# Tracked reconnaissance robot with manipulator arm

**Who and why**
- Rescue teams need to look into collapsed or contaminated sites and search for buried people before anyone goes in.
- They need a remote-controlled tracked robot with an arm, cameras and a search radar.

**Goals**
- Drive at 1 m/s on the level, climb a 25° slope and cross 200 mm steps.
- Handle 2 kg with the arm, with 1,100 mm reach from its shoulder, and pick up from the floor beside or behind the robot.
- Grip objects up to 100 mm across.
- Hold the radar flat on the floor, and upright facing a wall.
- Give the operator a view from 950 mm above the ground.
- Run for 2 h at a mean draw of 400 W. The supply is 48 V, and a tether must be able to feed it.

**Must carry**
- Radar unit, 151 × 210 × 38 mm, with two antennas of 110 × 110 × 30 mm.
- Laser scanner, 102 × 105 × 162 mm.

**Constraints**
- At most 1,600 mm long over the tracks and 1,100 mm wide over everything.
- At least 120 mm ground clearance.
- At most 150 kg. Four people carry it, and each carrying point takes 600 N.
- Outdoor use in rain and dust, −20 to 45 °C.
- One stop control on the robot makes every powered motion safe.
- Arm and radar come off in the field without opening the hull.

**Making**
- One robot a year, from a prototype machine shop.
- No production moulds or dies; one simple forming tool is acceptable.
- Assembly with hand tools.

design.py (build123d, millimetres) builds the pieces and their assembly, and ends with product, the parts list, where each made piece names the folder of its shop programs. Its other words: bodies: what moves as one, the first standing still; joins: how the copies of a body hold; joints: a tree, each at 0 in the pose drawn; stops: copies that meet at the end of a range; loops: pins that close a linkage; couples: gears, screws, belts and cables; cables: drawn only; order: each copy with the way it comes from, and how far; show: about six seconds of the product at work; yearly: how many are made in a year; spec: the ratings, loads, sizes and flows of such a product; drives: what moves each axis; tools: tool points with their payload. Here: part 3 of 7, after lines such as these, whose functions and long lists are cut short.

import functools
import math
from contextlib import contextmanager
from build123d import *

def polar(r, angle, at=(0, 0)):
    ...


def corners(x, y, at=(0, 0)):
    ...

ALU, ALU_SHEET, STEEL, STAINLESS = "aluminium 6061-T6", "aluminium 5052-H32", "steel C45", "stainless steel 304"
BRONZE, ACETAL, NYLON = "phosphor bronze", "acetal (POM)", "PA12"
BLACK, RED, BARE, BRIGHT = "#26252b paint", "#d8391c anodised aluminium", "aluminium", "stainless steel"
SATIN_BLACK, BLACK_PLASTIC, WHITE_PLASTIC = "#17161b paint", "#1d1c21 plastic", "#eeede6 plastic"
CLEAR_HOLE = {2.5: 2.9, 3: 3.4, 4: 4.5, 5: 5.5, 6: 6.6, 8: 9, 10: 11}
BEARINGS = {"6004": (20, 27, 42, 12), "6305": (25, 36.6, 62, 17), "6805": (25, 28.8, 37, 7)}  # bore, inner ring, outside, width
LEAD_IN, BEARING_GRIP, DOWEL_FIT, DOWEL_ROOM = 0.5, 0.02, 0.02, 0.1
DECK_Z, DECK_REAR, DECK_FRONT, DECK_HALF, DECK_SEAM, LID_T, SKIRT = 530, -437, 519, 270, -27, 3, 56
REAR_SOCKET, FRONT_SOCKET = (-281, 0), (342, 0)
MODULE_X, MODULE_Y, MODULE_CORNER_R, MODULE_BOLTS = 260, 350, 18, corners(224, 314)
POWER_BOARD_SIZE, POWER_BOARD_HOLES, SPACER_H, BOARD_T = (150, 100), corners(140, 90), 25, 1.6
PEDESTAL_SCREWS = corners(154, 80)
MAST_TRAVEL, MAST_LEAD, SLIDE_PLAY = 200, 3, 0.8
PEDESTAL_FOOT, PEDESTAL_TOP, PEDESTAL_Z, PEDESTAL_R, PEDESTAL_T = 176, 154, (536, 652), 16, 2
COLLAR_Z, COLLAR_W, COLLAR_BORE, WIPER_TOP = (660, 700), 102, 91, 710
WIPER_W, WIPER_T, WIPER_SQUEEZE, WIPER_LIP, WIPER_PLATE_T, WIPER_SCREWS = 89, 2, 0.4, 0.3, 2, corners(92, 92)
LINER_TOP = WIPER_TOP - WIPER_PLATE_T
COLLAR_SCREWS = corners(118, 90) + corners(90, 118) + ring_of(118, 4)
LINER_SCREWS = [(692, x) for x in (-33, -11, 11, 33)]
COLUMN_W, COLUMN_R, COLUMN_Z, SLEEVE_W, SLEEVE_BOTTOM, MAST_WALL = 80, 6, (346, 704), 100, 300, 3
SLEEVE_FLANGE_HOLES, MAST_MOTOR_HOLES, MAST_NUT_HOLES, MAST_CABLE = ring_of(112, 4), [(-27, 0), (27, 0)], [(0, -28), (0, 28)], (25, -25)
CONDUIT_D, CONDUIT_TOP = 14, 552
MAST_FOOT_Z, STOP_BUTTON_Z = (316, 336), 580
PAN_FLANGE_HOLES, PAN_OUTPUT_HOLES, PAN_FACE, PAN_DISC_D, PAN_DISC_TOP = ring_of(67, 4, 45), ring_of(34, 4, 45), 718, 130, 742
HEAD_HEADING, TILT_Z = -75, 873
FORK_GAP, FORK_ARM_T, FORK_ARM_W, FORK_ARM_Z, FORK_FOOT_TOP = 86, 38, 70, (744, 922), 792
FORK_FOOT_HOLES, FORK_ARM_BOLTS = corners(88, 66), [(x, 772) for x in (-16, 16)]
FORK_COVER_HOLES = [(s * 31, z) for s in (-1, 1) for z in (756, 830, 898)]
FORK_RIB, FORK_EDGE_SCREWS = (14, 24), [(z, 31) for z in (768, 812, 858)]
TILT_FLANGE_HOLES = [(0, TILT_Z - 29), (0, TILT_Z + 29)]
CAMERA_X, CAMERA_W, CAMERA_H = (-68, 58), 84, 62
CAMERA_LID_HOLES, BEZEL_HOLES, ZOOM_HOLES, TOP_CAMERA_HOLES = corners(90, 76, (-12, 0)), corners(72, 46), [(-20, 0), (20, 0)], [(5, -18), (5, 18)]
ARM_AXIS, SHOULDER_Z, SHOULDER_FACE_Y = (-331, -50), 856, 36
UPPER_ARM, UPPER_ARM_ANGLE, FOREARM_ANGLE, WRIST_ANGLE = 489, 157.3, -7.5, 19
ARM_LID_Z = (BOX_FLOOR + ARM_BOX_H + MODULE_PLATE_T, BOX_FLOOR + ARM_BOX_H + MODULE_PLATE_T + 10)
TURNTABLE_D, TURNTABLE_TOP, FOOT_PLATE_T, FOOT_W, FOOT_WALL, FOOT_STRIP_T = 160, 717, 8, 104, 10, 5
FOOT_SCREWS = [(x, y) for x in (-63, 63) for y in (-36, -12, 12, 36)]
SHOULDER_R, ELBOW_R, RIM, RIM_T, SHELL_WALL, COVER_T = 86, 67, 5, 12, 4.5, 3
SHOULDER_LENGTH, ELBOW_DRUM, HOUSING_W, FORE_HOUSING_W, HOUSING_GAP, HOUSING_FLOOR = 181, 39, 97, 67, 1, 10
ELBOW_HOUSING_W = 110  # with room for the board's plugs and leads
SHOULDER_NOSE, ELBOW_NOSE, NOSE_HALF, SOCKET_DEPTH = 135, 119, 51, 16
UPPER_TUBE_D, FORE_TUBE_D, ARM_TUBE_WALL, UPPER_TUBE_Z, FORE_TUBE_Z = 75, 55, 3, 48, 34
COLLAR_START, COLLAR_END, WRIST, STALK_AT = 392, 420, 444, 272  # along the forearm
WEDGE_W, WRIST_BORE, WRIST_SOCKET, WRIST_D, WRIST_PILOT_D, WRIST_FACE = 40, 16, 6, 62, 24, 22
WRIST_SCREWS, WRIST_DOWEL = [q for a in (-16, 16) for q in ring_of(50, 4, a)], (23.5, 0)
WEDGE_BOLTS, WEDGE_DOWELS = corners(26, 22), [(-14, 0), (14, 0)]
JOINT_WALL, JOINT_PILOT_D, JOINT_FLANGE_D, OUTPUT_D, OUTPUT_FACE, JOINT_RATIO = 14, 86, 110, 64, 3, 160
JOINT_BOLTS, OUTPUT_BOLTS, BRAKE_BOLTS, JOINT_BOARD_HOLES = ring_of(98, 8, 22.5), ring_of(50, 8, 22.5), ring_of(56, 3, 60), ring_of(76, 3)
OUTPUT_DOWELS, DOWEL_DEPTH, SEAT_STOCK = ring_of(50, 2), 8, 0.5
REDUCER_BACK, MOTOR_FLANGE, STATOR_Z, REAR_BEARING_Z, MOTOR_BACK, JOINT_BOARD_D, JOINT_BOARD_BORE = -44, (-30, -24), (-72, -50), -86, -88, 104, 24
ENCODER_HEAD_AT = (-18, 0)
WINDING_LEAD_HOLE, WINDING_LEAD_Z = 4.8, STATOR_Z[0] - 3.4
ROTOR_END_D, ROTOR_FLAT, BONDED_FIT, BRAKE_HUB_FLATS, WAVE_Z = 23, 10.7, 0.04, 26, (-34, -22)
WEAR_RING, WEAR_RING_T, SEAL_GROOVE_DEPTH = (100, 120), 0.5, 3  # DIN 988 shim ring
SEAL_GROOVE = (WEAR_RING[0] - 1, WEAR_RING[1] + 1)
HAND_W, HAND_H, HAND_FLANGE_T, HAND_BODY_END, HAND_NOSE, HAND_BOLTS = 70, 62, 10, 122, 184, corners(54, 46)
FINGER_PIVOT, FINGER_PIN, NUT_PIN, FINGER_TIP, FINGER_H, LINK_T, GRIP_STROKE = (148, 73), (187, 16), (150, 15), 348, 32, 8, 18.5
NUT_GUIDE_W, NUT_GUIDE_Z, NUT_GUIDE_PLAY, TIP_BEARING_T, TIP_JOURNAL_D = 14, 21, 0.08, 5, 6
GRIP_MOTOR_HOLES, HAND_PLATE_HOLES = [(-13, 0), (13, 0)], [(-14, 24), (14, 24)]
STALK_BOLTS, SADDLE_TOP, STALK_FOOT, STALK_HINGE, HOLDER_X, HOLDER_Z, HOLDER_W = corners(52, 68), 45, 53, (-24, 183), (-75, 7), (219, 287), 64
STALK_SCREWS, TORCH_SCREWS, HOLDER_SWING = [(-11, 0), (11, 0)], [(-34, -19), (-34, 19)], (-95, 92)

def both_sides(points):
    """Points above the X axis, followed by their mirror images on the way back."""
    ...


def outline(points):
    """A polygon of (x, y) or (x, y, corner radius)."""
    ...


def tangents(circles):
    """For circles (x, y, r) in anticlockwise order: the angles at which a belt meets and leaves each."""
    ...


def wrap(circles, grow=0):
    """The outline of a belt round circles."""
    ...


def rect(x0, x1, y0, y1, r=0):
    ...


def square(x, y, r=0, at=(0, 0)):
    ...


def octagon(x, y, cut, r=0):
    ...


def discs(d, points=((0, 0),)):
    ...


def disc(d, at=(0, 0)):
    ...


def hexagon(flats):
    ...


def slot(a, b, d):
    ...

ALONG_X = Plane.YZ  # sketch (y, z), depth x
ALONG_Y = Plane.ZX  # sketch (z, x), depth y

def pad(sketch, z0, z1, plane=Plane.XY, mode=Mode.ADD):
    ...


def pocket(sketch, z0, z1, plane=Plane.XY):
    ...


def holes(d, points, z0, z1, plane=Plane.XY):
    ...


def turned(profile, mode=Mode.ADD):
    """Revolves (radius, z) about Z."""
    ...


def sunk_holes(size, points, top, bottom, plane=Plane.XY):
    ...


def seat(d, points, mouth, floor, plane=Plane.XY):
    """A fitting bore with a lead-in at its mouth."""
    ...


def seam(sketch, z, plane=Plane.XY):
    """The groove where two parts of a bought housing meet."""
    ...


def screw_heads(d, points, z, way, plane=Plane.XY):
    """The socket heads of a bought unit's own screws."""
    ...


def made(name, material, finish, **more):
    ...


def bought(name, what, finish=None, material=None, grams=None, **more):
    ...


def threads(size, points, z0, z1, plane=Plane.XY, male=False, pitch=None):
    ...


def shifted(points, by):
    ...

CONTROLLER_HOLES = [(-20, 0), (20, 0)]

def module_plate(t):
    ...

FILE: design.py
@made("Pedestal foot", ALU, BLACK)
def make_pedestal_foot():
    with BuildPart() as p:
        pad(square(PEDESTAL_FOOT + 1, PEDESTAL_FOOT + 1, PEDESTAL_R), DECK_Z, PEDESTAL_Z[0])
        pocket(square(136, 160, 10), DECK_Z, PEDESTAL_Z[0])
        holes(5, PEDESTAL_SCREWS, DECK_Z, PEDESTAL_Z[0])
    return p.part


@made("Pedestal top", ALU, BLACK)
def make_pedestal_top():
    with BuildPart() as p:
        pad(square(PEDESTAL_TOP - 1, PEDESTAL_TOP - 1, PEDESTAL_R), PEDESTAL_Z[1], COLLAR_Z[0])
        pocket(square(COLUMN_W + 3, COLUMN_W + 3, COLUMN_R), PEDESTAL_Z[1], COLLAR_Z[0])
        holes(5, COLLAR_SCREWS, PEDESTAL_Z[1], COLLAR_Z[0])
    return p.part


def square_tube(w, r, z0, z1):
    pad(square(w, w, r) - square(w - 2 * MAST_WALL, w - 2 * MAST_WALL, r - MAST_WALL), z0, z1)


@made("Mast sleeve", ALU, BLACK)
def make_mast_sleeve():
    with BuildPart() as p:
        square_tube(SLEEVE_W, COLUMN_R, SLEEVE_BOTTOM, PEDESTAL_Z[1])
    return p.part


@made("Sleeve flange", ALU, BLACK)
def make_sleeve_flange():
    with BuildPart() as p:
        pad(octagon(126, 126, 12, 6), SLEEVE_BOTTOM - 6, SLEEVE_BOTTOM)
        pocket(square(SLEEVE_W - 5, SLEEVE_W - 5, 3), SLEEVE_BOTTOM - 6, SLEEVE_BOTTOM)
        holes(5, SLEEVE_FLANGE_HOLES, SLEEVE_BOTTOM - 6, SLEEVE_BOTTOM)
    return p.part


MAST_PLATE_Z = (SLEEVE_BOTTOM - 10, SLEEVE_BOTTOM - 6)


@made("Mast motor plate", ALU, BARE)
def make_mast_motor_plate():
    with BuildPart() as p:
        pad(octagon(126, 126, 12, 6), *MAST_PLATE_Z)
        holes(42.4, [(0, 0)], *MAST_PLATE_Z)
        holes(CLEAR_HOLE[5], SLEEVE_FLANGE_HOLES, *MAST_PLATE_Z)
        holes(CLEAR_HOLE[4], MAST_MOTOR_HOLES, *MAST_PLATE_Z)
        holes(CONDUIT_D + 0.2, [MAST_CABLE], *MAST_PLATE_Z)
    return p.part


@made("Mast conduit", "PVC", "grey plastic")
def make_mast_conduit():
    """Leads the head's two cables past the sliding foot to their coil."""
    with BuildPart() as p:
        pad(disc(CONDUIT_D) - disc(CONDUIT_D - 2), MAST_PLATE_Z[0] - 4, CONDUIT_TOP)
    return p.part


MAST_DRIVE = "lead screw drive Tr12x3 with DC motor 24 V 40 W, planetary gearbox 14:1, encoder and two limit switches"
MAST_NUT_Z = (MAST_FOOT_Z[0] - 6, COLUMN_Z[0])


@bought("Mast motor", MAST_DRIVE, SATIN_BLACK, ALU, 520, threads=threads(4, MAST_MOTOR_HOLES, MAST_PLATE_Z[1], SLEEVE_BOTTOM))
def make_mast_motor():
    with BuildPart() as p:
        turned([(0, 204), (18, 204), (18, 252), (21, 254), (21, SLEEVE_BOTTOM), (6.05, SLEEVE_BOTTOM), (6.05, 270), (0, 270)])
        pad(square(66, 30, 4) - disc(12.1), MAST_PLATE_Z[1], SLEEVE_BOTTOM)
        holes(4, MAST_MOTOR_HOLES, MAST_PLATE_Z[1], SLEEVE_BOTTOM)
    return p.part


@bought("Mast lead screw", MAST_DRIVE, "steel", STEEL, 230)
def make_mast_lead_screw():
    top = MAST_NUT_Z[1] + MAST_TRAVEL
    with BuildPart() as p:
        pad(disc(12), 270.1, top)
        pad(disc(20), SLEEVE_BOTTOM + 0.2, MAST_NUT_Z[0])
        pad(disc(20), top, top + 6)
    return p.part


@bought("Mast nut", MAST_DRIVE, "bronze", BRONZE, 150)
def make_mast_nut():
    with BuildPart() as p:
        pad(square(28, 70, 8), MAST_NUT_Z[0], MAST_FOOT_Z[0])
        pad(disc(22), MAST_FOOT_Z[0], MAST_NUT_Z[1])
        pocket(disc(12.1), *MAST_NUT_Z)
        holes(CLEAR_HOLE[5], MAST_NUT_HOLES, *MAST_NUT_Z)
    return p.part

@made("Mast slide foot", ACETAL, WHITE_PLASTIC)
def make_mast_slide_foot():
    w = SLEEVE_W - 2 * MAST_WALL - SLIDE_PLAY
    with BuildPart() as p:
        pad(square(w, w, 6), *MAST_FOOT_Z)
        holes(22.5, [(0, 0)], *MAST_FOOT_Z)
        holes(CLEAR_HOLE[5], MAST_NUT_HOLES, *MAST_FOOT_Z)
        holes(CONDUIT_D + 4, [MAST_CABLE], *MAST_FOOT_Z)
    return p.part


@made("Column foot", ALU, BLACK)
def make_column_foot():
    with BuildPart() as p:
        pad(square(COLUMN_W, COLUMN_W, COLUMN_R), MAST_FOOT_Z[1], COLUMN_Z[0])
        holes(22.5, [(0, 0)], MAST_FOOT_Z[1], COLUMN_Z[0])
        holes(5, MAST_NUT_HOLES, MAST_FOOT_Z[1], COLUMN_Z[0])
        holes(CONDUIT_D + 4, [MAST_CABLE], MAST_FOOT_Z[1], COLUMN_Z[0])
    return p.part


@made("Mast column", ALU, BLACK)
def make_mast_column():
    with BuildPart() as p:
        square_tube(COLUMN_W, COLUMN_R, *COLUMN_Z)
    return p.part


@made("Column cap", ALU, BLACK)
def make_column_cap():  # its weld is dressed flush; the groove for it is left out
    with BuildPart() as p:
        pad(square(COLUMN_W, COLUMN_W, COLUMN_R), COLUMN_Z[1], WIPER_TOP)
        holes(56.3, [(0, 0)], COLUMN_Z[1], WIPER_TOP)
        holes(3, PAN_FLANGE_HOLES, COLUMN_Z[1], WIPER_TOP)
    return p.part


@made("Mast collar", ALU, BLACK)
def make_mast_collar():
    with BuildPart() as p:
        pad(octagon(132, 132, 10, 4), COLLAR_Z[0], COLLAR_Z[0] + 4)
        pad(square(COLLAR_W, COLLAR_W, 6), *COLLAR_Z)
        pocket(square(COLLAR_BORE, COLLAR_BORE, 7), *COLLAR_Z)
        holes(CLEAR_HOLE[5], COLLAR_SCREWS, *COLLAR_Z)
        holes(3, LINER_SCREWS, -COLLAR_W, COLLAR_W, ALONG_Y)
        holes(3, WIPER_SCREWS, COLLAR_Z[1] - 9, COLLAR_Z[1])
    return p.part


@made("Mast liner", ACETAL, WHITE_PLASTIC)
def make_mast_liner():
    with BuildPart() as p:
        pad(square(COLLAR_BORE - 0.3, COLLAR_BORE - 0.3, 8), COLLAR_Z[0] + 10, COLLAR_Z[1])
        pad(square(COLLAR_W, COLLAR_W, 6), COLLAR_Z[1], LINER_TOP)
        pocket(square(COLUMN_W + SLIDE_PLAY, COLUMN_W + SLIDE_PLAY, COLUMN_R + 0.3), COLLAR_Z[0], LINER_TOP)
        pocket(square(WIPER_W + 1, WIPER_W + 1, 10.5), LINER_TOP - WIPER_T + WIPER_SQUEEZE, LINER_TOP)
        holes(3.1, LINER_SCREWS, -COLLAR_W, COLLAR_W, ALONG_Y)  # the screws' tips peg it
        holes(CLEAR_HOLE[3], WIPER_SCREWS, COLLAR_Z[1], LINER_TOP)
    return p.part


@made("Mast wiper", "rubber EPDM", "black rubber")
def make_mast_wiper():
    """Its inner edge presses on the column and keeps rain and grit out of the guide."""
    lip = COLUMN_W - 2 * WIPER_LIP
    with BuildPart() as p:
        pad(square(WIPER_W, WIPER_W, 10) - square(lip, lip, COLUMN_R - WIPER_LIP), 0, WIPER_T)
    return p.part


@made("Wiper plate", ALU_SHEET, BARE)
def make_wiper_plate():
    with BuildPart() as p:
        pad(square(COLLAR_W, COLLAR_W, 6) - square(COLUMN_W + 3, COLUMN_W + 3, COLUMN_R + 1.5), LINER_TOP, WIPER_TOP)
        holes(CLEAR_HOLE[3], WIPER_SCREWS, LINER_TOP, WIPER_TOP)
    return p.part


@bought("Stop button", "emergency stop button, 22 mm, mushroom 40, twist release", "#e0201c plastic", "PA6", 35, threads=threads(22, [(0, 0)], 0, -14, male=True, pitch=1))
def make_stop_button():
    with BuildPart() as p:
        turned([(0, -14), (11, -14), (11, 0), (15, 0), (15, 10), (12, 10), (12, 15), (19, 17), (19, 25), (15, 29), (4, 30), (4, 29), (0, 29)])
    return p.part


@bought("Stop contact block", "contact block, two channels NC 24 V 6 A, with 22 mm ring nut", BLACK_PLASTIC, "PA6", 25, threads=threads(22, [(0, 0)], -PEDESTAL_T, -15, pitch=1))
def make_stop_contact_block():
    with BuildPart() as p:
        pad(square(30, 30, 4), -PEDESTAL_T - 14, -PEDESTAL_T)
        pocket(disc(22), -15, 0)
    return p.part


@bought("Mast controller", "motor controller 24 V 5 A with CAN, supply and bus looped through, in a sealed case", BLACK, ALU, 450, threads=threads(5, CONTROLLER_HOLES, 0, 12))
def make_mast_controller():
    with BuildPart() as p:
        pad(square(54, 40, 4), 0, 42)
        pad(square(62, 60, 5), 42, 174)
        seam(square(62, 60, 5), 166)
        screw_heads(5.5, corners(116, 42, (108, 0)), -30, -1, ALONG_Y)
        holes(5, CONTROLLER_HOLES, 0, 12)
    return p.part


# ---------------------------------------------------------------- camera head; X is the line of sight, Y the tilt axis
PAN_DRIVE = "hollow-shaft servo actuator 24 V, strain wave size 11, 50:1, with absolute encoder and built-in CAN driver"
TILT_DRIVE = "flat hollow-shaft servo actuator 24 V, strain wave size 8, 100:1, with absolute encoder and built-in CAN driver"


@bought("Pan actuator", PAN_DRIVE, SATIN_BLACK, ALU, 480)
def make_pan_actuator():
    with BuildPart() as p:
        turned([(7.1, WIPER_TOP - 56), (28, WIPER_TOP - 56), (28, WIPER_TOP), (38, WIPER_TOP), (38, WIPER_TOP + 4), (23.1, WIPER_TOP + 4), (23.1, WIPER_TOP - 8), (7.1, WIPER_TOP - 8)])
        holes(CLEAR_HOLE[3], PAN_FLANGE_HOLES, WIPER_TOP, PAN_FACE)
    return p.part


@bought("Pan output", PAN_DRIVE, "steel", STEEL, 140, threads=threads(4, PAN_OUTPUT_HOLES, PAN_FACE, PAN_FACE - 10))
def make_pan_output():
    with BuildPart() as p:
        turned([(5, WIPER_TOP - 56), (7, WIPER_TOP - 56), (7, WIPER_TOP - 7.9), (23, WIPER_TOP - 7.9), (23, PAN_FACE), (5, PAN_FACE)])
        holes(4, PAN_OUTPUT_HOLES, PAN_FACE - 10, PAN_FACE)
    return p.part


@made("Pan disc", ALU, BLACK)
def make_pan_disc():
    r = PAN_DISC_D / 2
    with BuildPart() as p:
        turned([(8, PAN_FACE), (r - 1, PAN_FACE), (r, PAN_FACE + 1), (r, PAN_DISC_TOP - 1), (r - 1, PAN_DISC_TOP), (34, PAN_DISC_TOP), (34, PAN_FACE + 5), (8, PAN_FACE + 5)])
        holes(CLEAR_HOLE[4], PAN_OUTPUT_HOLES, PAN_FACE, PAN_DISC_TOP)
        holes(5, FORK_FOOT_HOLES, PAN_DISC_TOP - 15, PAN_DISC_TOP)
    return p.part


@made("Fork foot", ALU, BLACK)
def make_fork_foot():
    with BuildPart() as p:
        pad(square(102, FORK_GAP, 6), PAN_DISC_TOP, FORK_FOOT_TOP)
        for x, y in FORK_FOOT_HOLES:
            pocket(square(30, 34, 6.5, (x + math.copysign(7, x), y + math.copysign(9, y))), PAN_DISC_TOP + 6, FORK_FOOT_TOP)
        pocket(square(60, 54, 8), PAN_DISC_TOP, FORK_FOOT_TOP - 4)
        holes(CLEAR_HOLE[5], FORK_FOOT_HOLES, PAN_DISC_TOP, FORK_FOOT_TOP)
        holes(5, [(z, x) for x, z in FORK_ARM_BOLTS], -FORK_GAP, FORK_GAP, ALONG_Y)
        holes(14, [(FORK_ARM_BOLTS[0][1], 0)], -FORK_GAP, FORK_GAP, ALONG_Y)
    return p.part


def fork_arm_outline(inset=0):
    x, (z0, z1) = FORK_ARM_W / 2 - inset, FORK_ARM_Z
    return outline([(-x, z0 + inset, 7), (x, z0 + inset, 7), (x, z1 - inset, 22 - inset), (-x, z1 - inset, 22 - inset)])


@made("Fork arm", ALU, BLACK)
def make_fork_arm():
    with BuildPart() as p:
        pad(fork_arm_outline(), 0, FORK_ARM_T)
        pad(fork_arm_outline(-1.5), *FORK_RIB)
        pocket(fork_arm_outline(7.5), 5, FORK_ARM_T)
        seat(24, [(0, TILT_Z)], 5, 0)
        holes(3, TILT_FLANGE_HOLES, 0, 5)
        holes(CLEAR_HOLE[5], FORK_ARM_BOLTS, 0, 5)
        holes(14, [(0, FORK_ARM_BOLTS[0][1])], 0, 5)
        holes(3, FORK_COVER_HOLES, FORK_ARM_T - 9, FORK_ARM_T)
        holes(3, FORK_EDGE_SCREWS, -FORK_ARM_W, FORK_ARM_W, ALONG_X)
    return p.part


@made("Fork cover", ALU, BLACK)
def make_fork_cover():
    with BuildPart() as p:
        pad(fork_arm_outline(), 0, 3)
        holes(CLEAR_HOLE[3], FORK_COVER_HOLES, 0, 3)
    return p.part


TILT_PINS = [(-7, 0), (7, 0)]


@bought("Tilt actuator", TILT_DRIVE, SATIN_BLACK, ALU, 190)
def make_tilt_actuator():
    with BuildPart() as p:
        pad(disc(50), 5, 30)
        pad(slot((0, -29), (0, 29), 10), 5, 8)
        pocket(disc(22.1), 5, 30)
        holes(CLEAR_HOLE[3], [(0, -29), (0, 29)], 5, 8)
    return p.part


@bought("Tilt output", TILT_DRIVE, "steel", STEEL, 60)
def make_tilt_output():
    with BuildPart() as p:
        pad(disc(22), (CAMERA_W - FORK_GAP) / 2, 30)
        pad(discs(3, TILT_PINS), -5, 0)
        pocket(disc(CLEAR_HOLE[5]), -5, 30)
        pocket(disc(10), 12, 30)
    return p.part


@made("Tilt bush", ACETAL, BLACK_PLASTIC)
def make_tilt_bush():
    with BuildPart() as p:
        turned([(8.1, 0), (11.5, 0), (12.04, 0.5), (12.04, 5), (15, 5), (15, 8), (8.6, 8), (8.1, 7.5)])
    return p.part


@made("Tilt trunnion", STAINLESS, BRIGHT)
def make_tilt_trunnion():
    with BuildPart() as p:
        turned([(5, -8), (7.5, -8), (8, -7.5), (8, 8.2), (11, 8.2), (11, 11), (5, 11)])
    return p.part


@made("Camera housing", ALU, BLACK)
def make_camera_housing():
    (x0, x1), y, z = CAMERA_X, CAMERA_W / 2, CAMERA_H / 2
    with BuildPart() as p:
        pad(rect(x0, x1, -y, y, 2), -z, z - 3)
        pocket(rect(x0 + 4, x1 - 8, 8 - y, y - 8, 9), 3 - z, z)
        holes(3, CAMERA_LID_HOLES, z - 11, z)
        holes(CLEAR_HOLE[3], ZOOM_HOLES, -z, 0)
        holes(44, [(0, 0)], x1 - 9, x1, ALONG_X)
        holes(3, BEZEL_HOLES, x1 - 9, x1, ALONG_X)
        holes(5, [(0, 0)], 0, y, ALONG_Y)
        holes(3.1, [(b, a) for a, b in TILT_PINS], y - 8, y, ALONG_Y)
        seat(15.94, [(0, 0)], -y, 8 - y, ALONG_Y)
    return p.part


@made("Camera lid", ALU, BLACK)
def make_camera_lid():
    with BuildPart() as p:
        pad(rect(*CAMERA_X, -CAMERA_W / 2, CAMERA_W / 2, 2), 0, 3)
        holes(CLEAR_HOLE[3], CAMERA_LID_HOLES + TOP_CAMERA_HOLES, 0, 3)
        holes(8, [(5, 0)], 0, 3)
    return p.part


@made("Lens bezel", ALU, BLACK)
def make_lens_bezel():
    with BuildPart() as p:
        pad(square(CAMERA_W - 2, CAMERA_H, 6), 0, 3)
        holes(50.2, [(0, 0)], 0, 3)
        holes(CLEAR_HOLE[3], BEZEL_HOLES, 0, 3)
    return p.part


@made("Lens ring", ALU, BARE)
def make_lens_ring():
    with BuildPart() as p:
        turned([(22, 0), (25, 0), (25, 3), (31, 3), (31, 16), (30, 17), (25, 17), (24.1, 16), (24.1, 9), (22, 9)])
    return p.part


@bought("Camera window", "glass window 48 x 3", "clear", "glass", 14)
def make_camera_window():
    with BuildPart() as p:
        pad(disc(48), 0, 3)
    return p.part


@bought("Zoom camera", "zoom camera block 12 V 4 W, 20x", BLACK_PLASTIC, "ABS", 260, threads=threads(3, ZOOM_HOLES, 0, 7))
def make_zoom_camera():
    with BuildPart() as p:
        pad(rect(-48, 30, -25, 25, 3), 0, 50)
        pad(disc(40, (0, CAMERA_H / 2 - 3)), 30, 48, ALONG_X)
        holes(30, [(0, CAMERA_H / 2 - 3)], 44, 48, ALONG_X)
        holes(3, ZOOM_HOLES, 0, 7)
    return p.part


ENCODER_X = (CAMERA_X[0] + 4, CAMERA_X[0] + 12)


@bought("Video encoder", "two-channel video encoder 12 V 3 W with Ethernet, 38 x 38, feeds both cameras; on a self-adhesive thermal pad", BARE, ALU, 30)
def make_video_encoder():
    with BuildPart() as p:
        pad(square(38, 38, 2), *ENCODER_X, ALONG_X)
    return p.part


@bought("Overview camera", "wide-angle camera 12 V 2 W in a sealed case", BLACK, ALU, 170, threads=threads(3, TOP_CAMERA_HOLES, 0, 7))
def make_overview_camera():
    with BuildPart() as p:
        pad(rect(-12, 46, -26, 26, 4), 0, 50)
        pad(rect(-15, 49, -29, 29, 5), 50, 58)
        screw_heads(5.5, corners(54, 48, (17, 0)), 58, 1)
        pad(disc(26, (0, 17)), 46, 68, ALONG_X)
        seam(disc(26, (0, 17)), 60, ALONG_X)
        holes(18, [(0, 17)], 64, 68, ALONG_X)
        holes(3, TOP_CAMERA_HOLES, 0, 7)
    return p.part


# ================================================================ arm base
ARM_ON_BOX = (ARM_AXIS[0] - REAR_SOCKET[0], ARM_AXIS[1])
SLEW_Z = ARM_LID_Z[0] + JOINT_WALL  # the reducer's end face stands above the lid, clear of water that lies there
LID_FACE, TURNTABLE_FACE = ARM_LID_Z[1] - SLEW_Z, TURNTABLE_TOP - SLEW_Z


@made("Arm box lid", ALU, BLACK)
def make_arm_box_lid():
    t = ARM_LID_Z[1] - ARM_LID_Z[0]
    with BuildPart() as p:
        module_plate(t)
        holes(CLEAR_HOLE[8], MODULE_BOLTS, 0, t)
        seat(JOINT_PILOT_D, [ARM_ON_BOX], 0, t)
        holes(5, shifted(JOINT_BOLTS, ARM_ON_BOX), 0, t)
    return p.part


@made("Turntable", ALU, BLACK)
def make_turntable():
    r, under, hood, pilot = TURNTABLE_D / 2, LID_FACE + HOUSING_GAP, JOINT_PILOT_D / 2 + 1, OUTPUT_D / 2 + 0.03
    with BuildPart() as p:
        turned([(11, OUTPUT_FACE), (pilot, OUTPUT_FACE), (pilot, HOUSING_GAP + LEAD_IN), (pilot + LEAD_IN, HOUSING_GAP), (hood, HOUSING_GAP), (hood, under), (r - 1, under), (r, under + 1), (r, TURNTABLE_FACE), (11, TURNTABLE_FACE)])
        output_holes(OUTPUT_FACE, TURNTABLE_FACE)
        seal_groove(LID_FACE)
        holes(5, FOOT_SCREWS, under, TURNTABLE_FACE)
    return p.part


@made("Foot strip", ALU, RED)
def make_foot_strip():
    with BuildPart() as p:
        pad(square(13, 90, 3), 0, FOOT_STRIP_T)
        holes(CLEAR_HOLE[5], [(0, y) for x, y in FOOT_SCREWS if x > 0], 0, FOOT_STRIP_T)
    return p.part


# ================================================================ joint drive
REDUCER = f"hollow-shaft strain wave reducer size 25, {JOINT_RATIO}:1, with crossed roller output bearing"
JOINT_MOTOR = "frameless brushless motor 70 x 18, 48 V 275 W, 1.24 N m rated, 4 N m peak"
JOINT_BRAKE = "spring-applied brake 24 V 7 W, 1.2 N m"
JOINT_ENCODER = "absolute multi-turn magnetic ring encoder 3.3 V"
BRAKE_BACK, JOINT_BOARD_Z, ROTOR_SEAT_R = MOTOR_BACK - 15, MOTOR_BACK - SPACER_H, (BEARINGS["6805"][2] + 0.02) / 2  # the outer rings slide in


def rotor_end_bore():
    """A slip fit on the rotor shaft's flatted ends, set with retaining compound."""
    return disc(ROTOR_END_D + BONDED_FIT) - rect(ROTOR_FLAT + BONDED_FIT / 2, ROTOR_END_D, -ROTOR_END_D, ROTOR_END_D)


@bought("Reducer housing", REDUCER, "steel", STEEL, 880)
def make_reducer_housing():
    bore, pilot, flange = OUTPUT_D / 2 + 0.1, JOINT_PILOT_D / 2 - 0.02, JOINT_FLANGE_D / 2
    with BuildPart() as p:
        turned([(bore, 0), (pilot, 0), (pilot, -JOINT_WALL), (flange, -JOINT_WALL), (flange, MOTOR_FLANGE[1]), (37.98, MOTOR_FLANGE[1]), (37.98, REDUCER_BACK),
                (ROTOR_SEAT_R + LEAD_IN, REDUCER_BACK), (ROTOR_SEAT_R, REDUCER_BACK + LEAD_IN), (ROTOR_SEAT_R, REDUCER_BACK + 7), (16.5, REDUCER_BACK + 7), (16.5, -35), (bore, -35)])
        holes(CLEAR_HOLE[5], JOINT_BOLTS, MOTOR_FLANGE[1], -JOINT_WALL)
    return p.part


@bought("Reducer output", REDUCER, "steel", STEEL, 420, threads=threads(6, OUTPUT_BOLTS, OUTPUT_FACE, OUTPUT_FACE - 13))
def make_reducer_output():
    """Output flange, flexspline and the tube that guards the harness."""
    r = OUTPUT_D / 2
    with BuildPart() as p:
        turned([(7.5, OUTPUT_FACE), (r, OUTPUT_FACE), (r, -34), (r - 1, -34), (r - 1, -16), (8.7, -16), (8.7, JOINT_BOARD_Z + 4), (7.5, JOINT_BOARD_Z + 4)])
        holes(6, OUTPUT_BOLTS, OUTPUT_FACE - 13, OUTPUT_FACE)
        holes(6 + DOWEL_FIT, OUTPUT_DOWELS, OUTPUT_FACE - DOWEL_DEPTH, OUTPUT_FACE)
    return p.part


@bought("Wave generator", REDUCER, "steel", STEEL, 150)
def make_wave_generator():
    with BuildPart() as p:
        pad(disc(OUTPUT_D - 2.2) - rotor_end_bore(), *WAVE_Z)
    return p.part


@made("Rotor shaft", STEEL, "steel")
def make_rotor_shaft():
    """Wave generator and brake hub each stop on a shoulder, and a flat drives them."""
    bore, end, journal, body, (wave, nose), tail = 9.5, ROTOR_END_D / 2, BEARINGS["6805"][0] / 2, 13.97, WAVE_Z, JOINT_BOARD_Z + 3
    with BuildPart() as p:
        turned([(bore, nose), (end - LEAD_IN, nose), (end, nose - LEAD_IN), (end, wave), (journal - 0.3, wave), (journal, wave - LEAD_IN), (journal, REDUCER_BACK), (body, REDUCER_BACK), (body, REAR_BEARING_Z + 7),
                (journal, REAR_BEARING_Z + 7), (journal, MOTOR_BACK + LEAD_IN), (journal - 0.3, MOTOR_BACK), (end, MOTOR_BACK), (end, tail + LEAD_IN), (end - LEAD_IN, tail), (bore, tail)])
        for z0, z1 in (WAVE_Z, (tail, MOTOR_BACK)):
            pocket(rect(ROTOR_FLAT, journal, -end, end), z0, z1)
    return p.part


@bought("Joint rotor", JOINT_MOTOR, "steel", STEEL, 110)
def make_joint_rotor():
    with BuildPart() as p:
        pad(disc(43) - disc(28), STATOR_Z[0] + 1, STATOR_Z[1] - 1)
    return p.part


@bought("Joint stator", JOINT_MOTOR, "copper", "copper", 230)
def make_joint_stator():
    with BuildPart() as p:
        pad(disc(69) - disc(44), *STATOR_Z)
        pad(disc(58) - disc(46), STATOR_Z[0] - 4, STATOR_Z[1] + 4)
    return p.part


@made("Motor housing", ALU, BARE)
def make_motor_housing():
    z0, z1 = MOTOR_FLANGE
    with BuildPart() as p:
        turned([(38.5, z1), (JOINT_FLANGE_D / 2 - 0.5, z1), (JOINT_FLANGE_D / 2 - 0.5, z0), (42, z0), (42, MOTOR_BACK), (16.5, MOTOR_BACK), (16.5, REAR_BEARING_Z - 0.3), (ROTOR_SEAT_R, REAR_BEARING_Z - 0.3), (ROTOR_SEAT_R, REAR_BEARING_Z + 7.5),
                (19, REAR_BEARING_Z + 8), (31, REAR_BEARING_Z + 8), (31, STATOR_Z[0]), (34.53, STATOR_Z[0]), (34.53, REDUCER_BACK - 1.5), (35, REDUCER_BACK - 1), (38, REDUCER_BACK - 1), (38, z1 - 0.5)])
        holes(CLEAR_HOLE[5], JOINT_BOLTS, z0, z1)
        holes(3, BRAKE_BOLTS + JOINT_BOARD_HOLES, MOTOR_BACK, MOTOR_BACK + 7.5)
        holes(WINDING_LEAD_HOLE, [(WINDING_LEAD_Z, 0)], 25, 45, ALONG_Y)
    return p.part


@bought("Brake magnet", JOINT_BRAKE, "blackened steel", STEEL, 230)
def make_brake_magnet():
    with BuildPart() as p:
        turned([(16, MOTOR_BACK), (33, MOTOR_BACK), (33, BRAKE_BACK), (16, BRAKE_BACK), (16, MOTOR_BACK - 8.2), (24, MOTOR_BACK - 8.2), (24, MOTOR_BACK - 2.8), (16, MOTOR_BACK - 2.8)])
        holes(CLEAR_HOLE[3], BRAKE_BOLTS, BRAKE_BACK, MOTOR_BACK)
    return p.part


@bought("Brake disc", JOINT_BRAKE, "steel", STEEL, 40)
def make_brake_disc():
    """It floats on the hub's hexagon, and finds its own place between the brake's plates."""
    with BuildPart() as p:
        pad(disc(47) - hexagon(BRAKE_HUB_FLATS + 0.1), MOTOR_BACK - 8, MOTOR_BACK - 3)
    return p.part


@bought("Brake hub", JOINT_BRAKE, "steel", STEEL, 20)
def make_brake_hub():
    with BuildPart() as p:
        pad(hexagon(BRAKE_HUB_FLATS) - rotor_end_bore(), BRAKE_BACK - 1, MOTOR_BACK)
    return p.part


@bought("Encoder ring", JOINT_ENCODER, "steel", STEEL, 18)
def make_encoder_ring():
    with BuildPart() as p:
        pad(disc(40) - rotor_end_bore(), JOINT_BOARD_Z + 4, BRAKE_BACK - 1)
    return p.part


@bought("Encoder head", "read head for the magnetic ring encoder 3.3 V", BLACK_PLASTIC, "PBT-GF30", 3)
def make_encoder_head():
    with BuildPart() as p:
        pad(square(8, 14, 1, ENCODER_HEAD_AT), JOINT_BOARD_Z, JOINT_BOARD_Z + 3)
    return p.part


@made("Joint board", "FR4", "green")
def make_joint_board():
    with BuildPart() as p:
        pad(disc(JOINT_BOARD_D) - disc(JOINT_BOARD_BORE), 0, BOARD_T)
        holes(3.2, JOINT_BOARD_HOLES, 0, BOARD_T)
    return p.part


@bought("Joint seal", "axial lip seal (V-ring) 99 x 114 x 3.5, greased", "black rubber", "rubber NBR")
def make_joint_seal():
    """Drawn as it sits, stretched from a free bore of 94. The lip is bent back by 1.2, and bears 0.6 more or less; its 55 N drag the joint by 1 N m."""
    r, back, tip = SEAL_GROOVE[0] / 2 - 0.1, HOUSING_GAP + SEAL_GROOVE_DEPTH, WEAR_RING_T - 0.3
    with BuildPart() as p:
        turned([(r, back), (r + 4, back), (r + 4, back - 1.3), (r + 1.5, back - 1.5), (r + 7.6, tip + 0.7), (r + 7.3, tip), (r, back - 2.1)])
    return p.part


@bought("Wear ring", "DIN 988 shim ring 100 x 120 x 0.5, stainless", BRIGHT, STAINLESS)
def make_wear_ring():
    """The lip's running face, bonded to bare metal."""
    with BuildPart() as p:
        pad(disc(WEAR_RING[1]) - disc(WEAR_RING[0]), 0, WEAR_RING_T)
    return p.part


def reducer_seat():
    seat(JOINT_PILOT_D, [(0, 0)], -JOINT_WALL, 0)
    holes(5, JOINT_BOLTS, -JOINT_WALL, 0)


def welded_reducer_seat():
    """Spot-faced, bored and tapped on the finished weldment."""
    pocket(disc(JOINT_FLANGE_D + 2), -JOINT_WALL - SEAT_STOCK, -JOINT_WALL)
    reducer_seat()


def output_holes(z0, z1):
    """Eight screws draw a link onto the reducer's output, and two dowels clock it."""
    holes(CLEAR_HOLE[6], OUTPUT_BOLTS, z0, z1)
    holes(6 + DOWEL_ROOM, OUTPUT_DOWELS, z0, z1)


def seal_groove(face):
    pocket(disc(SEAL_GROOVE[1]) - disc(SEAL_GROOVE[0]), face + HOUSING_GAP, face + HOUSING_GAP + SEAL_GROOVE_DEPTH)


# ================================================================ arm links; Z along the joint, X along the link
FOOT_TOP = SHOULDER_Z - TURNTABLE_TOP - FOOT_PLATE_T  # below the shoulder's axis
SHOULDER_COVER_RING = [polar(SHOULDER_R - 1.5, -90 + 35.5 * k) for k in range(-4, 5)]
FOOT_COVER_HOLES = [(s * (FOOT_W - FOOT_WALL) / 2, FOOT_TOP - 10) for s in (-1, 1)]
COVER_SCREW_DEPTH, DRUM_BORE, DRUM_FACE_LIP, DRUM_CABLE_Z = 9.5, 161, 8, 32 - SHOULDER_LENGTH


@made("Shoulder drum", ALU, BLACK)
def make_shoulder_drum():
    r, end = SHOULDER_R, -SHOULDER_LENGTH
    with BuildPart() as p:
        turned([(DRUM_BORE / 2, -DRUM_FACE_LIP), (r, -DRUM_FACE_LIP), (r, end + RIM_T), (r + RIM - 1, end + RIM_T), (r + RIM - 1, end), (DRUM_BORE / 2, end)])
        holes(4, SHOULDER_COVER_RING, end, end + COVER_SCREW_DEPTH)
        holes(18, [(DRUM_CABLE_Z, 0)], r - 10, r + 10, ALONG_Y)
    return p.part


@made("Drum face", ALU, BLACK)
def make_drum_face():
    r, spigot, back = SHOULDER_R, DRUM_BORE / 2 - 0.1, -JOINT_WALL - SEAT_STOCK
    with BuildPart() as p:
        turned([(0, 0), (r - 1, 0), (r, -1), (r, -DRUM_FACE_LIP), (spigot, -DRUM_FACE_LIP), (spigot, back + LEAD_IN), (spigot - LEAD_IN, back), (0, back)])
        welded_reducer_seat()
    return p.part


@made("Shoulder cover", ALU, BLACK)
def make_shoulder_cover():
    r, x = SHOULDER_R + RIM, FOOT_W / 2 + 3
    with BuildPart() as p:
        pad(disc(2 * r) + rect(-x, x, 0, FOOT_TOP - 0.5), -COVER_T, 0)
        sunk_holes(4, SHOULDER_COVER_RING + FOOT_COVER_HOLES, -COVER_T, 0)
    return p.part


def under_drum(r):
    return math.sqrt(r ** 2 - (FOOT_W / 2 - FOOT_WALL) ** 2)


@made("Foot side", ALU, BLACK)
def make_foot_side():
    """It follows the drum and its rim, and is seal-welded to both."""
    end, rim = -SHOULDER_LENGTH, under_drum(SHOULDER_R + RIM - 1)
    with BuildPart() as p:
        pad(outline([(FOOT_TOP, end), (FOOT_TOP, -14), (under_drum(SHOULDER_R), -14), (under_drum(SHOULDER_R), end + RIM_T), (rim, end + RIM_T), (rim, end)]), -FOOT_WALL / 2, FOOT_WALL / 2, ALONG_X)
        holes(4, [(0, FOOT_COVER_HOLES[0][1])], end, end + COVER_SCREW_DEPTH)
    return p.part


@made("Foot end", ALU, BLACK)
def make_foot_end():
    x = FOOT_W / 2 - FOOT_WALL
    with BuildPart() as p:
        pad(rect(-x, x, 0, FOOT_TOP) - disc(2 * SHOULDER_R), -20, -14)
        pocket(square(10, 8, 2, (0, FOOT_TOP)), -20, -14)  # drain, in the drum's lee
    return p.part


@made("Foot plate", ALU, BLACK)
def make_foot_plate():
    back = SHOULDER_FACE_Y - SHOULDER_LENGTH - COVER_T - ARM_AXIS[1]
    with BuildPart() as p:
        pad(outline([(-62, back, 4), (62, back, 4), (76, -50, 40), (76, 84, 50), (-76, 84, 50), (-76, -50, 40)]), 0, FOOT_PLATE_T)
        holes(CLEAR_HOLE[5], FOOT_SCREWS, 0, FOOT_PLATE_T)
        holes(OUTPUT_D, [(0, 0)], 0, FOOT_PLATE_T)
    return p.part


UPSTAND_WALL, UPSTAND_H = 3, 12


@made("Foot upstand", ALU, BLACK)
def make_foot_upstand():
    """Keeps what condenses in the foot out of the base's hollow shaft."""
    with BuildPart() as p:
        pad(disc(OUTPUT_D + 2 * UPSTAND_WALL) - disc(OUTPUT_D), 0, UPSTAND_H)
    return p.part


def teardrop(r, nose, grow=0, corner=8):
    return wrap([(0, 0, r), (nose - corner, corner - NOSE_HALF, corner), (nose - corner, NOSE_HALF - corner, corner)], grow)


def teardrop_holes(r, nose):
    """Round the back, and two along each flank."""
    flank = -tangents([(0, 0, r), (nose - 8, 8 - NOSE_HALF, 8), (nose - 8, NOSE_HALF - 8, 8)])[1][0] % 360
    start, end = polar(r - 0.5, flank), polar(7.5, flank, (nose - 10, NOSE_HALF - 8))
    return both_sides([(0.5 - r, 0), polar(r - 0.5, 135), polar(r - 0.5, 90), ((start[0] + end[0]) / 2 - 5, (start[1] + end[1]) / 2 + 5 / math.tan(math.radians(flank))), end])


def link_housing(r, nose, wide, tube_d, tube_z):
    """A teardrop shell with a rim for its cover, and a socket for the tube in its nose."""
    pad(teardrop(r, nose), HOUSING_GAP, wide)
    pad(teardrop(r, nose, RIM - 1), wide - RIM_T, wide)
    room = nose - SOCKET_DEPTH - 4
    pocket(wrap([(0, 0, r - SHELL_WALL), (room - 11, 15 - NOSE_HALF, 11), (room - 11, NOSE_HALF - 15, 11)]), HOUSING_FLOOR, wide)
    holes(4, teardrop_holes(r, nose), wide - COVER_SCREW_DEPTH, wide)
    holes(tube_d + 0.2, [(0, tube_z)], nose - SOCKET_DEPTH, nose + RIM, ALONG_X)
    holes(40, [(0, tube_z)], room - 1, nose, ALONG_X)


def output_face():
    holes(OUTPUT_D + 0.05, [(0, 0)], HOUSING_GAP, OUTPUT_FACE)
    output_holes(HOUSING_GAP, HOUSING_FLOOR)
    holes(22, [(0, 0)], HOUSING_GAP, HOUSING_FLOOR)
    seal_groove(0)


@made("Shoulder housing", ALU, BLACK)
def make_shoulder_housing():
    with BuildPart() as p:
        link_housing(SHOULDER_R, SHOULDER_NOSE, HOUSING_W, UPPER_TUBE_D, UPPER_TUBE_Z)
        output_face()
    return p.part


@made("Elbow housing", ALU, BLACK)
def make_elbow_housing():
    with BuildPart() as p:
        link_housing(ELBOW_R, ELBOW_NOSE, ELBOW_HOUSING_W, UPPER_TUBE_D, UPPER_TUBE_Z)
        holes(120.1, [(0, 0)], HOUSING_GAP, HOUSING_FLOOR)
    return p.part


@made("Forearm housing", ALU, BLACK)
def make_forearm_housing():
    with BuildPart() as p:
        link_housing(ELBOW_R, ELBOW_NOSE, FORE_HOUSING_W, FORE_TUBE_D, FORE_TUBE_Z)
        output_face()
    return p.part


def housing_cover(r, nose):
    with BuildPart() as p:
        pad(teardrop(r, nose, RIM + 0.5), 0, COVER_T)
        sunk_holes(4, teardrop_holes(r, nose), COVER_T, 0)
    return p.part


@made("Large teardrop cover", ALU, BLACK)
def make_large_teardrop_cover():
    return housing_cover(SHOULDER_R, SHOULDER_NOSE)


@made("Small teardrop cover", ALU, BLACK)
def make_small_teardrop_cover():
    return housing_cover(ELBOW_R, ELBOW_NOSE)


@made("Elbow drum", ALU, BLACK)
def make_elbow_drum():
    r, end, back = ELBOW_R, -ELBOW_DRUM, -JOINT_WALL - SEAT_STOCK
    with BuildPart() as p:
        turned([(0, 0), (r - 1, 0), (r, -1), (r, end), (60, end), (60, end - 4.5), (59.5, end - 5), (57, end - 5), (57, back), (0, back)])
        welded_reducer_seat()
    return p.part


def round_tube(d, x0, x1):
    pad(disc(d) - disc(d - 2 * ARM_TUBE_WALL), x0, x1, ALONG_X)


@made("Upper arm tube", ALU, BLACK)
def make_upper_arm_tube():
    with BuildPart() as p:
        round_tube(UPPER_TUBE_D, SHOULDER_NOSE - SOCKET_DEPTH, UPPER_ARM - ELBOW_NOSE + SOCKET_DEPTH)
    return p.part


@made("Forearm tube", ALU, BLACK)
def make_forearm_tube():
    with BuildPart() as p:
        round_tube(FORE_TUBE_D, ELBOW_NOSE - SOCKET_DEPTH, COLLAR_START + WRIST_SOCKET)
        holes(12, [(STALK_AT, 0)], 0, FORE_TUBE_D)
    return p.part

@made("Wrist collar", ALU, BARE)
def make_wrist_collar():
    """The forearm's end: a face with a pilot bore, a ring of tapped holes and a dowel, for the gripper or another tool."""
    bore, r, pilot, end = FORE_TUBE_D / 2 + 0.1, WRIST_D / 2, WRIST_PILOT_D / 2, WRIST_FACE
    with BuildPart() as p:
        turned([(bore + LEAD_IN, 0), (r - 1, 0), (r - 1, 8), (r, 9), (r, end - 1), (r - 1, end), (pilot + LEAD_IN, end), (pilot, end - LEAD_IN), (pilot, WRIST_SOCKET), (bore, WRIST_SOCKET), (bore, LEAD_IN)])
        holes(3, WRIST_SCREWS, end - 9, end)
        holes(4 - DOWEL_FIT, [WRIST_DOWEL], end - 9, end)
    return p.part


WEDGE_FOOT = COLLAR_END - COLLAR_START
WEDGE_FACE = Plane(origin=(0, 0, WRIST - COLLAR_START), x_dir=(1, 0, 0), z_dir=(0, *polar(1, 90 - WRIST_ANGLE)))


@made("Wrist wedge", ALU, BLACK)
def make_wrist_wedge():
    """Pilot, flange and wedge are one piece."""
    r, bore, pilot, tip = WRIST_D / 2 - 1.5, WRIST_BORE / 2, WRIST_PILOT_D / 2 - 0.03, WRIST_FACE - 4
    with BuildPart() as p:
        turned([(bore, tip), (pilot - LEAD_IN, tip), (pilot, tip + LEAD_IN), (pilot, WRIST_FACE), (r, WRIST_FACE), (r, WEDGE_FOOT), (bore, WEDGE_FOOT)])
        pad(square(WEDGE_W, WEDGE_W, 2) - disc(WRIST_BORE), WEDGE_FOOT, WEDGE_FOOT + WEDGE_W)
        pocket(disc(2 * WRIST_D), 0, WEDGE_W, WEDGE_FACE)
        holes(CLEAR_HOLE[3], WRIST_SCREWS, WRIST_FACE, WEDGE_FOOT)
        holes(4 + DOWEL_ROOM, [WRIST_DOWEL], WRIST_FACE, WEDGE_FOOT)
        holes(5, WEDGE_BOLTS, -13, 0, WEDGE_FACE)
        holes(4 - DOWEL_FIT, WEDGE_DOWELS, -9, 0, WEDGE_FACE)
    return p.part


# ================================================================ gripper
HAND_SLOT, HAND_WALL = FINGER_H / 2 + 0.3, HAND_BODY_END + 8
LINK_LENGTH, TIP_BEARING_X = math.dist(NUT_PIN, FINGER_PIN), HAND_NOSE - TIP_BEARING_T


def nut_guide(play):
    return slot((0, -NUT_GUIDE_Z), (0, NUT_GUIDE_Z), NUT_GUIDE_W + play)


@made("Gripper flange", ALU, BLACK)
def make_gripper_flange():
    with BuildPart() as p:
        pad(square(HAND_W + 4, HAND_H + 4, 6), 0, HAND_FLANGE_T, ALONG_X)
        holes(WRIST_BORE + 2, [(0, 0)], 0, HAND_FLANGE_T, ALONG_X)
        holes(CLEAR_HOLE[5], WEDGE_BOLTS, 0, HAND_FLANGE_T, ALONG_X)
        holes(4 + DOWEL_ROOM, WEDGE_DOWELS, 0, HAND_FLANGE_T, ALONG_X)
    return p.part


@made("Gripper body", ALU, BLACK)
def make_gripper_body():
    with BuildPart() as p:
        pad(square(HAND_W, HAND_H, 4) - octagon(HAND_W - 8, HAND_H - 8, 14, 8), HAND_FLANGE_T, HAND_BODY_END, ALONG_X)
        holes(4, HAND_BOLTS, HAND_BODY_END - 13, HAND_BODY_END, ALONG_X)
    return p.part


@made("Gripper head", ALU, BLACK)
def make_gripper_head():
    x, y = FINGER_PIVOT
    with BuildPart() as p:
        pad(outline(both_sides([(HAND_NOSE, HAND_W / 2), (x + 12, y + 14, 14), (x - 14, y + 14, 14), (x - 14, HAND_W / 2, 7), (HAND_BODY_END, HAND_W / 2)])), -25, 25)
        pad(rect(HAND_BODY_END, HAND_NOSE, -HAND_W / 2, HAND_W / 2), -HAND_H / 2, HAND_H / 2)
        pocket(rect(HAND_WALL, HAND_NOSE, -2 * y, 2 * y), -HAND_SLOT, HAND_SLOT)
        pocket(nut_guide(NUT_GUIDE_PLAY), HAND_WALL, HAND_NOSE, ALONG_X)  # bare and greased
        holes(6, both_sides([FINGER_PIVOT]), -25, 25)
        holes(CLEAR_HOLE[4], HAND_BOLTS, HAND_BODY_END, HAND_NOSE, ALONG_X)
        holes(7.5, HAND_BOLTS, HAND_BODY_END + 32, HAND_NOSE, ALONG_X)
        holes(12.1, [(0, 0)], HAND_BODY_END, HAND_WALL, ALONG_X)
        holes(CLEAR_HOLE[3], GRIP_MOTOR_HOLES, HAND_BODY_END, HAND_WALL, ALONG_X)
        holes(3, both_sides(HAND_PLATE_HOLES), HAND_NOSE - 9, HAND_NOSE, ALONG_X)
    return p.part


@made("Gripper end plate", ALU, BARE)
def make_gripper_end_plate():
    """It keeps the screw's bearing in the head."""
    with BuildPart() as p:
        pad(outline([(-HAND_W / 2, HAND_SLOT + 1), (-7, HAND_SLOT + 1), (-7, HAND_SLOT - 5, 2), (7, HAND_SLOT - 5, 2), (7, HAND_SLOT + 1), (HAND_W / 2, HAND_SLOT + 1), (HAND_W / 2, HAND_H / 2, 4), (-HAND_W / 2, HAND_H / 2, 4)]), HAND_NOSE, HAND_NOSE + 4, ALONG_X)
        holes(CLEAR_HOLE[3], HAND_PLATE_HOLES, HAND_NOSE, HAND_NOSE + 4, ALONG_X)
    return p.part


GRIP_DRIVE = "DC motor 24 V 20 W, planetary gearbox 19:1, with encoder, CAN controller and an M8 lead screw"


@bought("Gripper motor", GRIP_DRIVE, SATIN_BLACK, ALU, 290, threads=threads(3, GRIP_MOTOR_HOLES, HAND_BODY_END, HAND_BODY_END - 8, ALONG_X))
def make_gripper_motor():
    with BuildPart() as p:
        pad(disc(30), 38, 84, ALONG_X)
        pad(disc(36), 84, HAND_BODY_END, ALONG_X)
        pad(disc(12), HAND_BODY_END, HAND_BODY_END + 3, ALONG_X)
        holes(8.1, [(0, 0)], HAND_BODY_END - 20, HAND_WALL, ALONG_X)
        holes(3, GRIP_MOTOR_HOLES, HAND_BODY_END - 8, HAND_BODY_END, ALONG_X)
    return p.part


@bought("Gripper screw", GRIP_DRIVE, "steel", STEEL, 30, threads=threads(8, [(0, 0)], HAND_WALL, TIP_BEARING_X - 0.1, ALONG_X, male=True))
def make_gripper_screw():
    with BuildPart() as p:
        pad(disc(8), HAND_BODY_END - 19.9, TIP_BEARING_X - 0.1, ALONG_X)
        pad(disc(TIP_JOURNAL_D - 0.04), TIP_BEARING_X - 0.1, HAND_NOSE, ALONG_X)
    return p.part


@made("Screw bearing", BRONZE, "bronze")
def make_screw_bearing():
    """Carries the lead screw's tip in the nut's grooves, and ends the nut's travel."""
    with BuildPart() as p:
        pad(nut_guide(NUT_GUIDE_PLAY / 2), TIP_BEARING_X, HAND_NOSE, ALONG_X)
        seat(TIP_JOURNAL_D, [(0, 0)], TIP_BEARING_X, HAND_NOSE, ALONG_X)
    return p.part


@made("Gripper nut", BRONZE, "bronze")
def make_gripper_nut():
    """Its spine slides in the head's two grooves, which take the moment of a load on one finger."""
    x0, x1, half, ear = HAND_WALL + 3, TIP_BEARING_X - GRIP_STROKE, NUT_GUIDE_W / 2, NUT_PIN[0] - 9
    with BuildPart() as p:
        pad(rect(x0, x1, -half, half), -NUT_GUIDE_Z, NUT_GUIDE_Z)
        pad(outline(both_sides([(x1, 22, 3), (ear, 22, 3), (x0, half)])), -FINGER_H / 2, FINGER_H / 2)
        for s in (-1, 1):
            pocket(rect(x0, x1, s * half, s * 24), -LINK_T / 2 - 0.2, LINK_T / 2 + 0.2)
        holes(8, [(0, 0)], x0, x1, ALONG_X)
        holes(5, both_sides([NUT_PIN]), -FINGER_H / 2, FINGER_H / 2)
    return p.part


@made("Finger link", ALU, BARE)
def make_finger_link():
    with BuildPart() as p:
        pad(slot((0, 0), (LINK_LENGTH, 0), 13), -LINK_T / 2, LINK_T / 2)
        holes(5.1, [(0, 0), (LINK_LENGTH, 0)], -LINK_T, LINK_T)
    return p.part


FINGER_PAD, FINGER_RIBS_END = (FINGER_PIN[0] + 14, FINGER_TIP, 3), FINGER_TIP - 46  # rubber lines the whole gripping face


@made("Finger", NYLON, BLACK_PLASTIC)
def make_finger():
    """Two flanks that meet at the tip, with ribs between them."""
    (px, py), (qx, qy), h = FINGER_PIVOT, FINGER_PIN, FINGER_H / 2

    def back(x):
        return 14 + (py - 2) * (FINGER_TIP - x) / (FINGER_TIP - px) - 7
    with BuildPart() as p:
        pad(outline([(qx - 8, qy - 7, 6), (qx + 6, qy - 8), (FINGER_PAD[0], FINGER_PAD[2]), (FINGER_TIP, FINGER_PAD[2]), (FINGER_TIP, 14, 3), (px - 12, py + 16, 12), (px - 12, py - 10, 8), (qx - 8, 36, 10)]), -h, h)
        for x in range(FINGER_PAD[0], FINGER_RIBS_END, 13):
            pocket(rect(x, x + 9, FINGER_PAD[2] + 5, back(x + 9), 2), -h, h)
        pocket(rect(qx - 12, qx + 8, 0, qy + 12), -LINK_T / 2 - 0.3, LINK_T / 2 + 0.3)
        pocket(outline([(px + 16, py + 3), (FINGER_TIP - 8, 14), (FINGER_TIP - 8, py + 20), (px + 16, py + 20)]), -5, 5)
        holes(6.3, [FINGER_PIVOT], -h, h)
        holes(5, [FINGER_PIN], -h, h)
    return p.part


@made("Finger pad", "rubber NBR", "black rubber")
def make_finger_pad():
    with BuildPart() as p:
        pad(rect(-FINGER_H / 2, FINGER_H / 2, *FINGER_PAD[:2], 2), 0, FINGER_PAD[2], ALONG_Y)
    return p.part


def dowel(d, length):  # the knurl is drawn as a plain step
    with BuildPart() as p:
        turned([(0, 0), (d / 2 - 0.5, 0), (d / 2, 0.5), (d / 2, length - 7.5), (d / 2 + 0.04, length - 7), (d / 2 + 0.04, length - 0.5), (d / 2 - 0.5, length), (0, length)])
    return p.part


@bought("Finger pivot pin", "dowel pin 6 x 50, knurled at one end", BRIGHT, STAINLESS)
def make_finger_pivot_pin():
    return dowel(6, 50)


@bought("Link pin", "dowel pin 5 x 30, knurled at one end", BRIGHT, STAINLESS)
def make_link_pin():
    return dowel(5, 30)


# ================================================================ camera stalk
@made("Stalk saddle", NYLON, WHITE_PLASTIC)
def make_stalk_saddle():
    with BuildPart() as p:
        pad(square(70, 82, 5), 18, 27)
        pad(square(70, 54, 5), 18, SADDLE_TOP)
        holes(FORE_TUBE_D, [(0, 0)], -40, 40, ALONG_X)
        holes(CLEAR_HOLE[5], STALK_BOLTS + STALK_SCREWS, 0, SADDLE_TOP)
        holes(10, STALK_SCREWS, 0, SADDLE_TOP - 10)
    return p.part


@made("Stalk strap", NYLON, WHITE_PLASTIC)
def make_stalk_strap():
    with BuildPart() as p:
        pad(square(70, 82, 5), -33, -22)
        holes(FORE_TUBE_D, [(0, 0)], -40, 40, ALONG_X)
        holes(CLEAR_HOLE[5], STALK_BOLTS, -33, 0)
    return p.part


@made("Stalk plate", ALU, BLACK)
def make_stalk_plate():
    with BuildPart() as p:
        pad(square(64, 46, 4), SADDLE_TOP, STALK_FOOT)
        holes(CLEAR_HOLE[5], STALK_SCREWS, SADDLE_TOP, STALK_FOOT)
    return p.part


@made("Camera stalk", NYLON, WHITE_PLASTIC)
def make_camera_stalk():
    x, z = STALK_HINGE
    with BuildPart() as p:
        pad(outline([(-21, STALK_FOOT), (23, STALK_FOOT), (18, 92, 90), (x + 22, z - 14, 20), (x + 16, z + 14, 12), (x - 14, z + 14, 12), (x - 14, z - 14, 10), (-20, 108, 120)]), -11, 11, Plane.XZ)
        pad(rect(-21, 21, STALK_FOOT, STALK_FOOT + 24), -15, 15, Plane.XZ)
        pad(rect(x - 14, x + 20, z - 28, z + 14, 11), -19, 19, Plane.XZ)
        pocket(rect(x - 20, x + 26, z - 16, z + 16), -10.2, 10.2, Plane.XZ)
        for k, (left, right) in enumerate(((-14, 12), (-15, 8), (-20, 3))):
            for way in (1, -1):
                pocket(rect(left, right, 86 + 22 * k, 103 + 22 * k, 2), way * 5, way * 12, Plane.XZ)
        holes(CLEAR_HOLE[5], [STALK_HINGE], -20, 20, Plane.XZ)
        holes(6, STALK_SCREWS, STALK_FOOT, STALK_FOOT + 16)
    return p.part


THERMAL_SCREWS = [(-42, 252), (-16, 252)]


@made("Camera holder", NYLON, WHITE_PLASTIC)
def make_camera_holder():
    (x, z), (z0, z1) = STALK_HINGE, HOLDER_Z
    with BuildPart() as p:
        pad(rect(-HOLDER_W / 2, HOLDER_W / 2, z0, z1, 3) - rect(4 - HOLDER_W / 2, HOLDER_W / 2 - 4, z0 + 4, z1 - 9, 1), *HOLDER_X, ALONG_X)
        pad(outline([(x - 13, z - 13, 12), (x + 13, z - 13, 12), (x + 16, z0 + 1), (x - 16, z0 + 1)]), -10, 10, Plane.XZ)
        holes(CLEAR_HOLE[5], [STALK_HINGE], -10, 10, Plane.XZ)
        holes(CLEAR_HOLE[3], THERMAL_SCREWS, -HOLDER_W, 0, Plane.XZ)
        holes(5, TORCH_SCREWS, z1 - 9, z1)
    return p.part


@bought("Quick release", "quick-release clamp lever with M5 skewer", BRIGHT, STAINLESS, 35, threads=threads(5, [(0, 0)], -30, -47, male=True))
def make_quick_release():
    with BuildPart() as p:
        turned([(0, -47), (2.5, -47), (2.5, 0), (10, 0), (10, 4), (8, 6), (8, 20), (0, 20)])
        pad(wrap([(0, 0, 6), (-58, 58, 10)]), 14, 18)
    return p.part


@bought("Thermal camera", "thermal and colour camera 12 V 2 W with microphone", BLACK_PLASTIC, "ABS", 140, threads=threads(3, THERMAL_SCREWS, 4 - HOLDER_W / 2, 11 - HOLDER_W / 2, Plane.XZ))
def make_thermal_camera():
    with BuildPart() as p:
        pad(rect(-22, HOLDER_W / 2 - 4, 228, 274, 3), -56, 14, ALONG_X)
        pad(disc(42, (3, 251)), 14, 28, ALONG_X)
        pad(disc(32, (3, 251)), 28, 36, ALONG_X)
        holes(22, [(3, 251)], 33, 36, ALONG_X)
        holes(3, THERMAL_SCREWS, 4 - HOLDER_W / 2, 11 - HOLDER_W / 2, Plane.XZ)
    return p.part


@bought("Torch", "LED torch 12 V 3 W on a rail mount", SATIN_BLACK, ALU, 130)
def make_torch():
    z = HOLDER_Z[1]
    with BuildPart() as p:
        pad(rect(-62, 4, -24, 24, 3), z, z + 4)
        pad(rect(-60, 2, -8, 8, 2), z, z + 24)
        for d, x0, x1 in ((22, -70, -62), (28, -62, 6), (21, 6, 50), (25, 50, 72)):
            pad(disc(d, (0, z + 35)), x0, x1, ALONG_X)
        holes(20, [(0, z + 35)], 69, 72, ALONG_X)
        for x in (56, 64):
            seam(disc(25, (0, z + 35)), x, ALONG_X)
        screw_heads(7, [(z + 14, x) for x in (-48, -29, -10)], -8, -1, ALONG_Y)
        holes(CLEAR_HOLE[4], TORCH_SCREWS, z, z + 4)
    return p.part
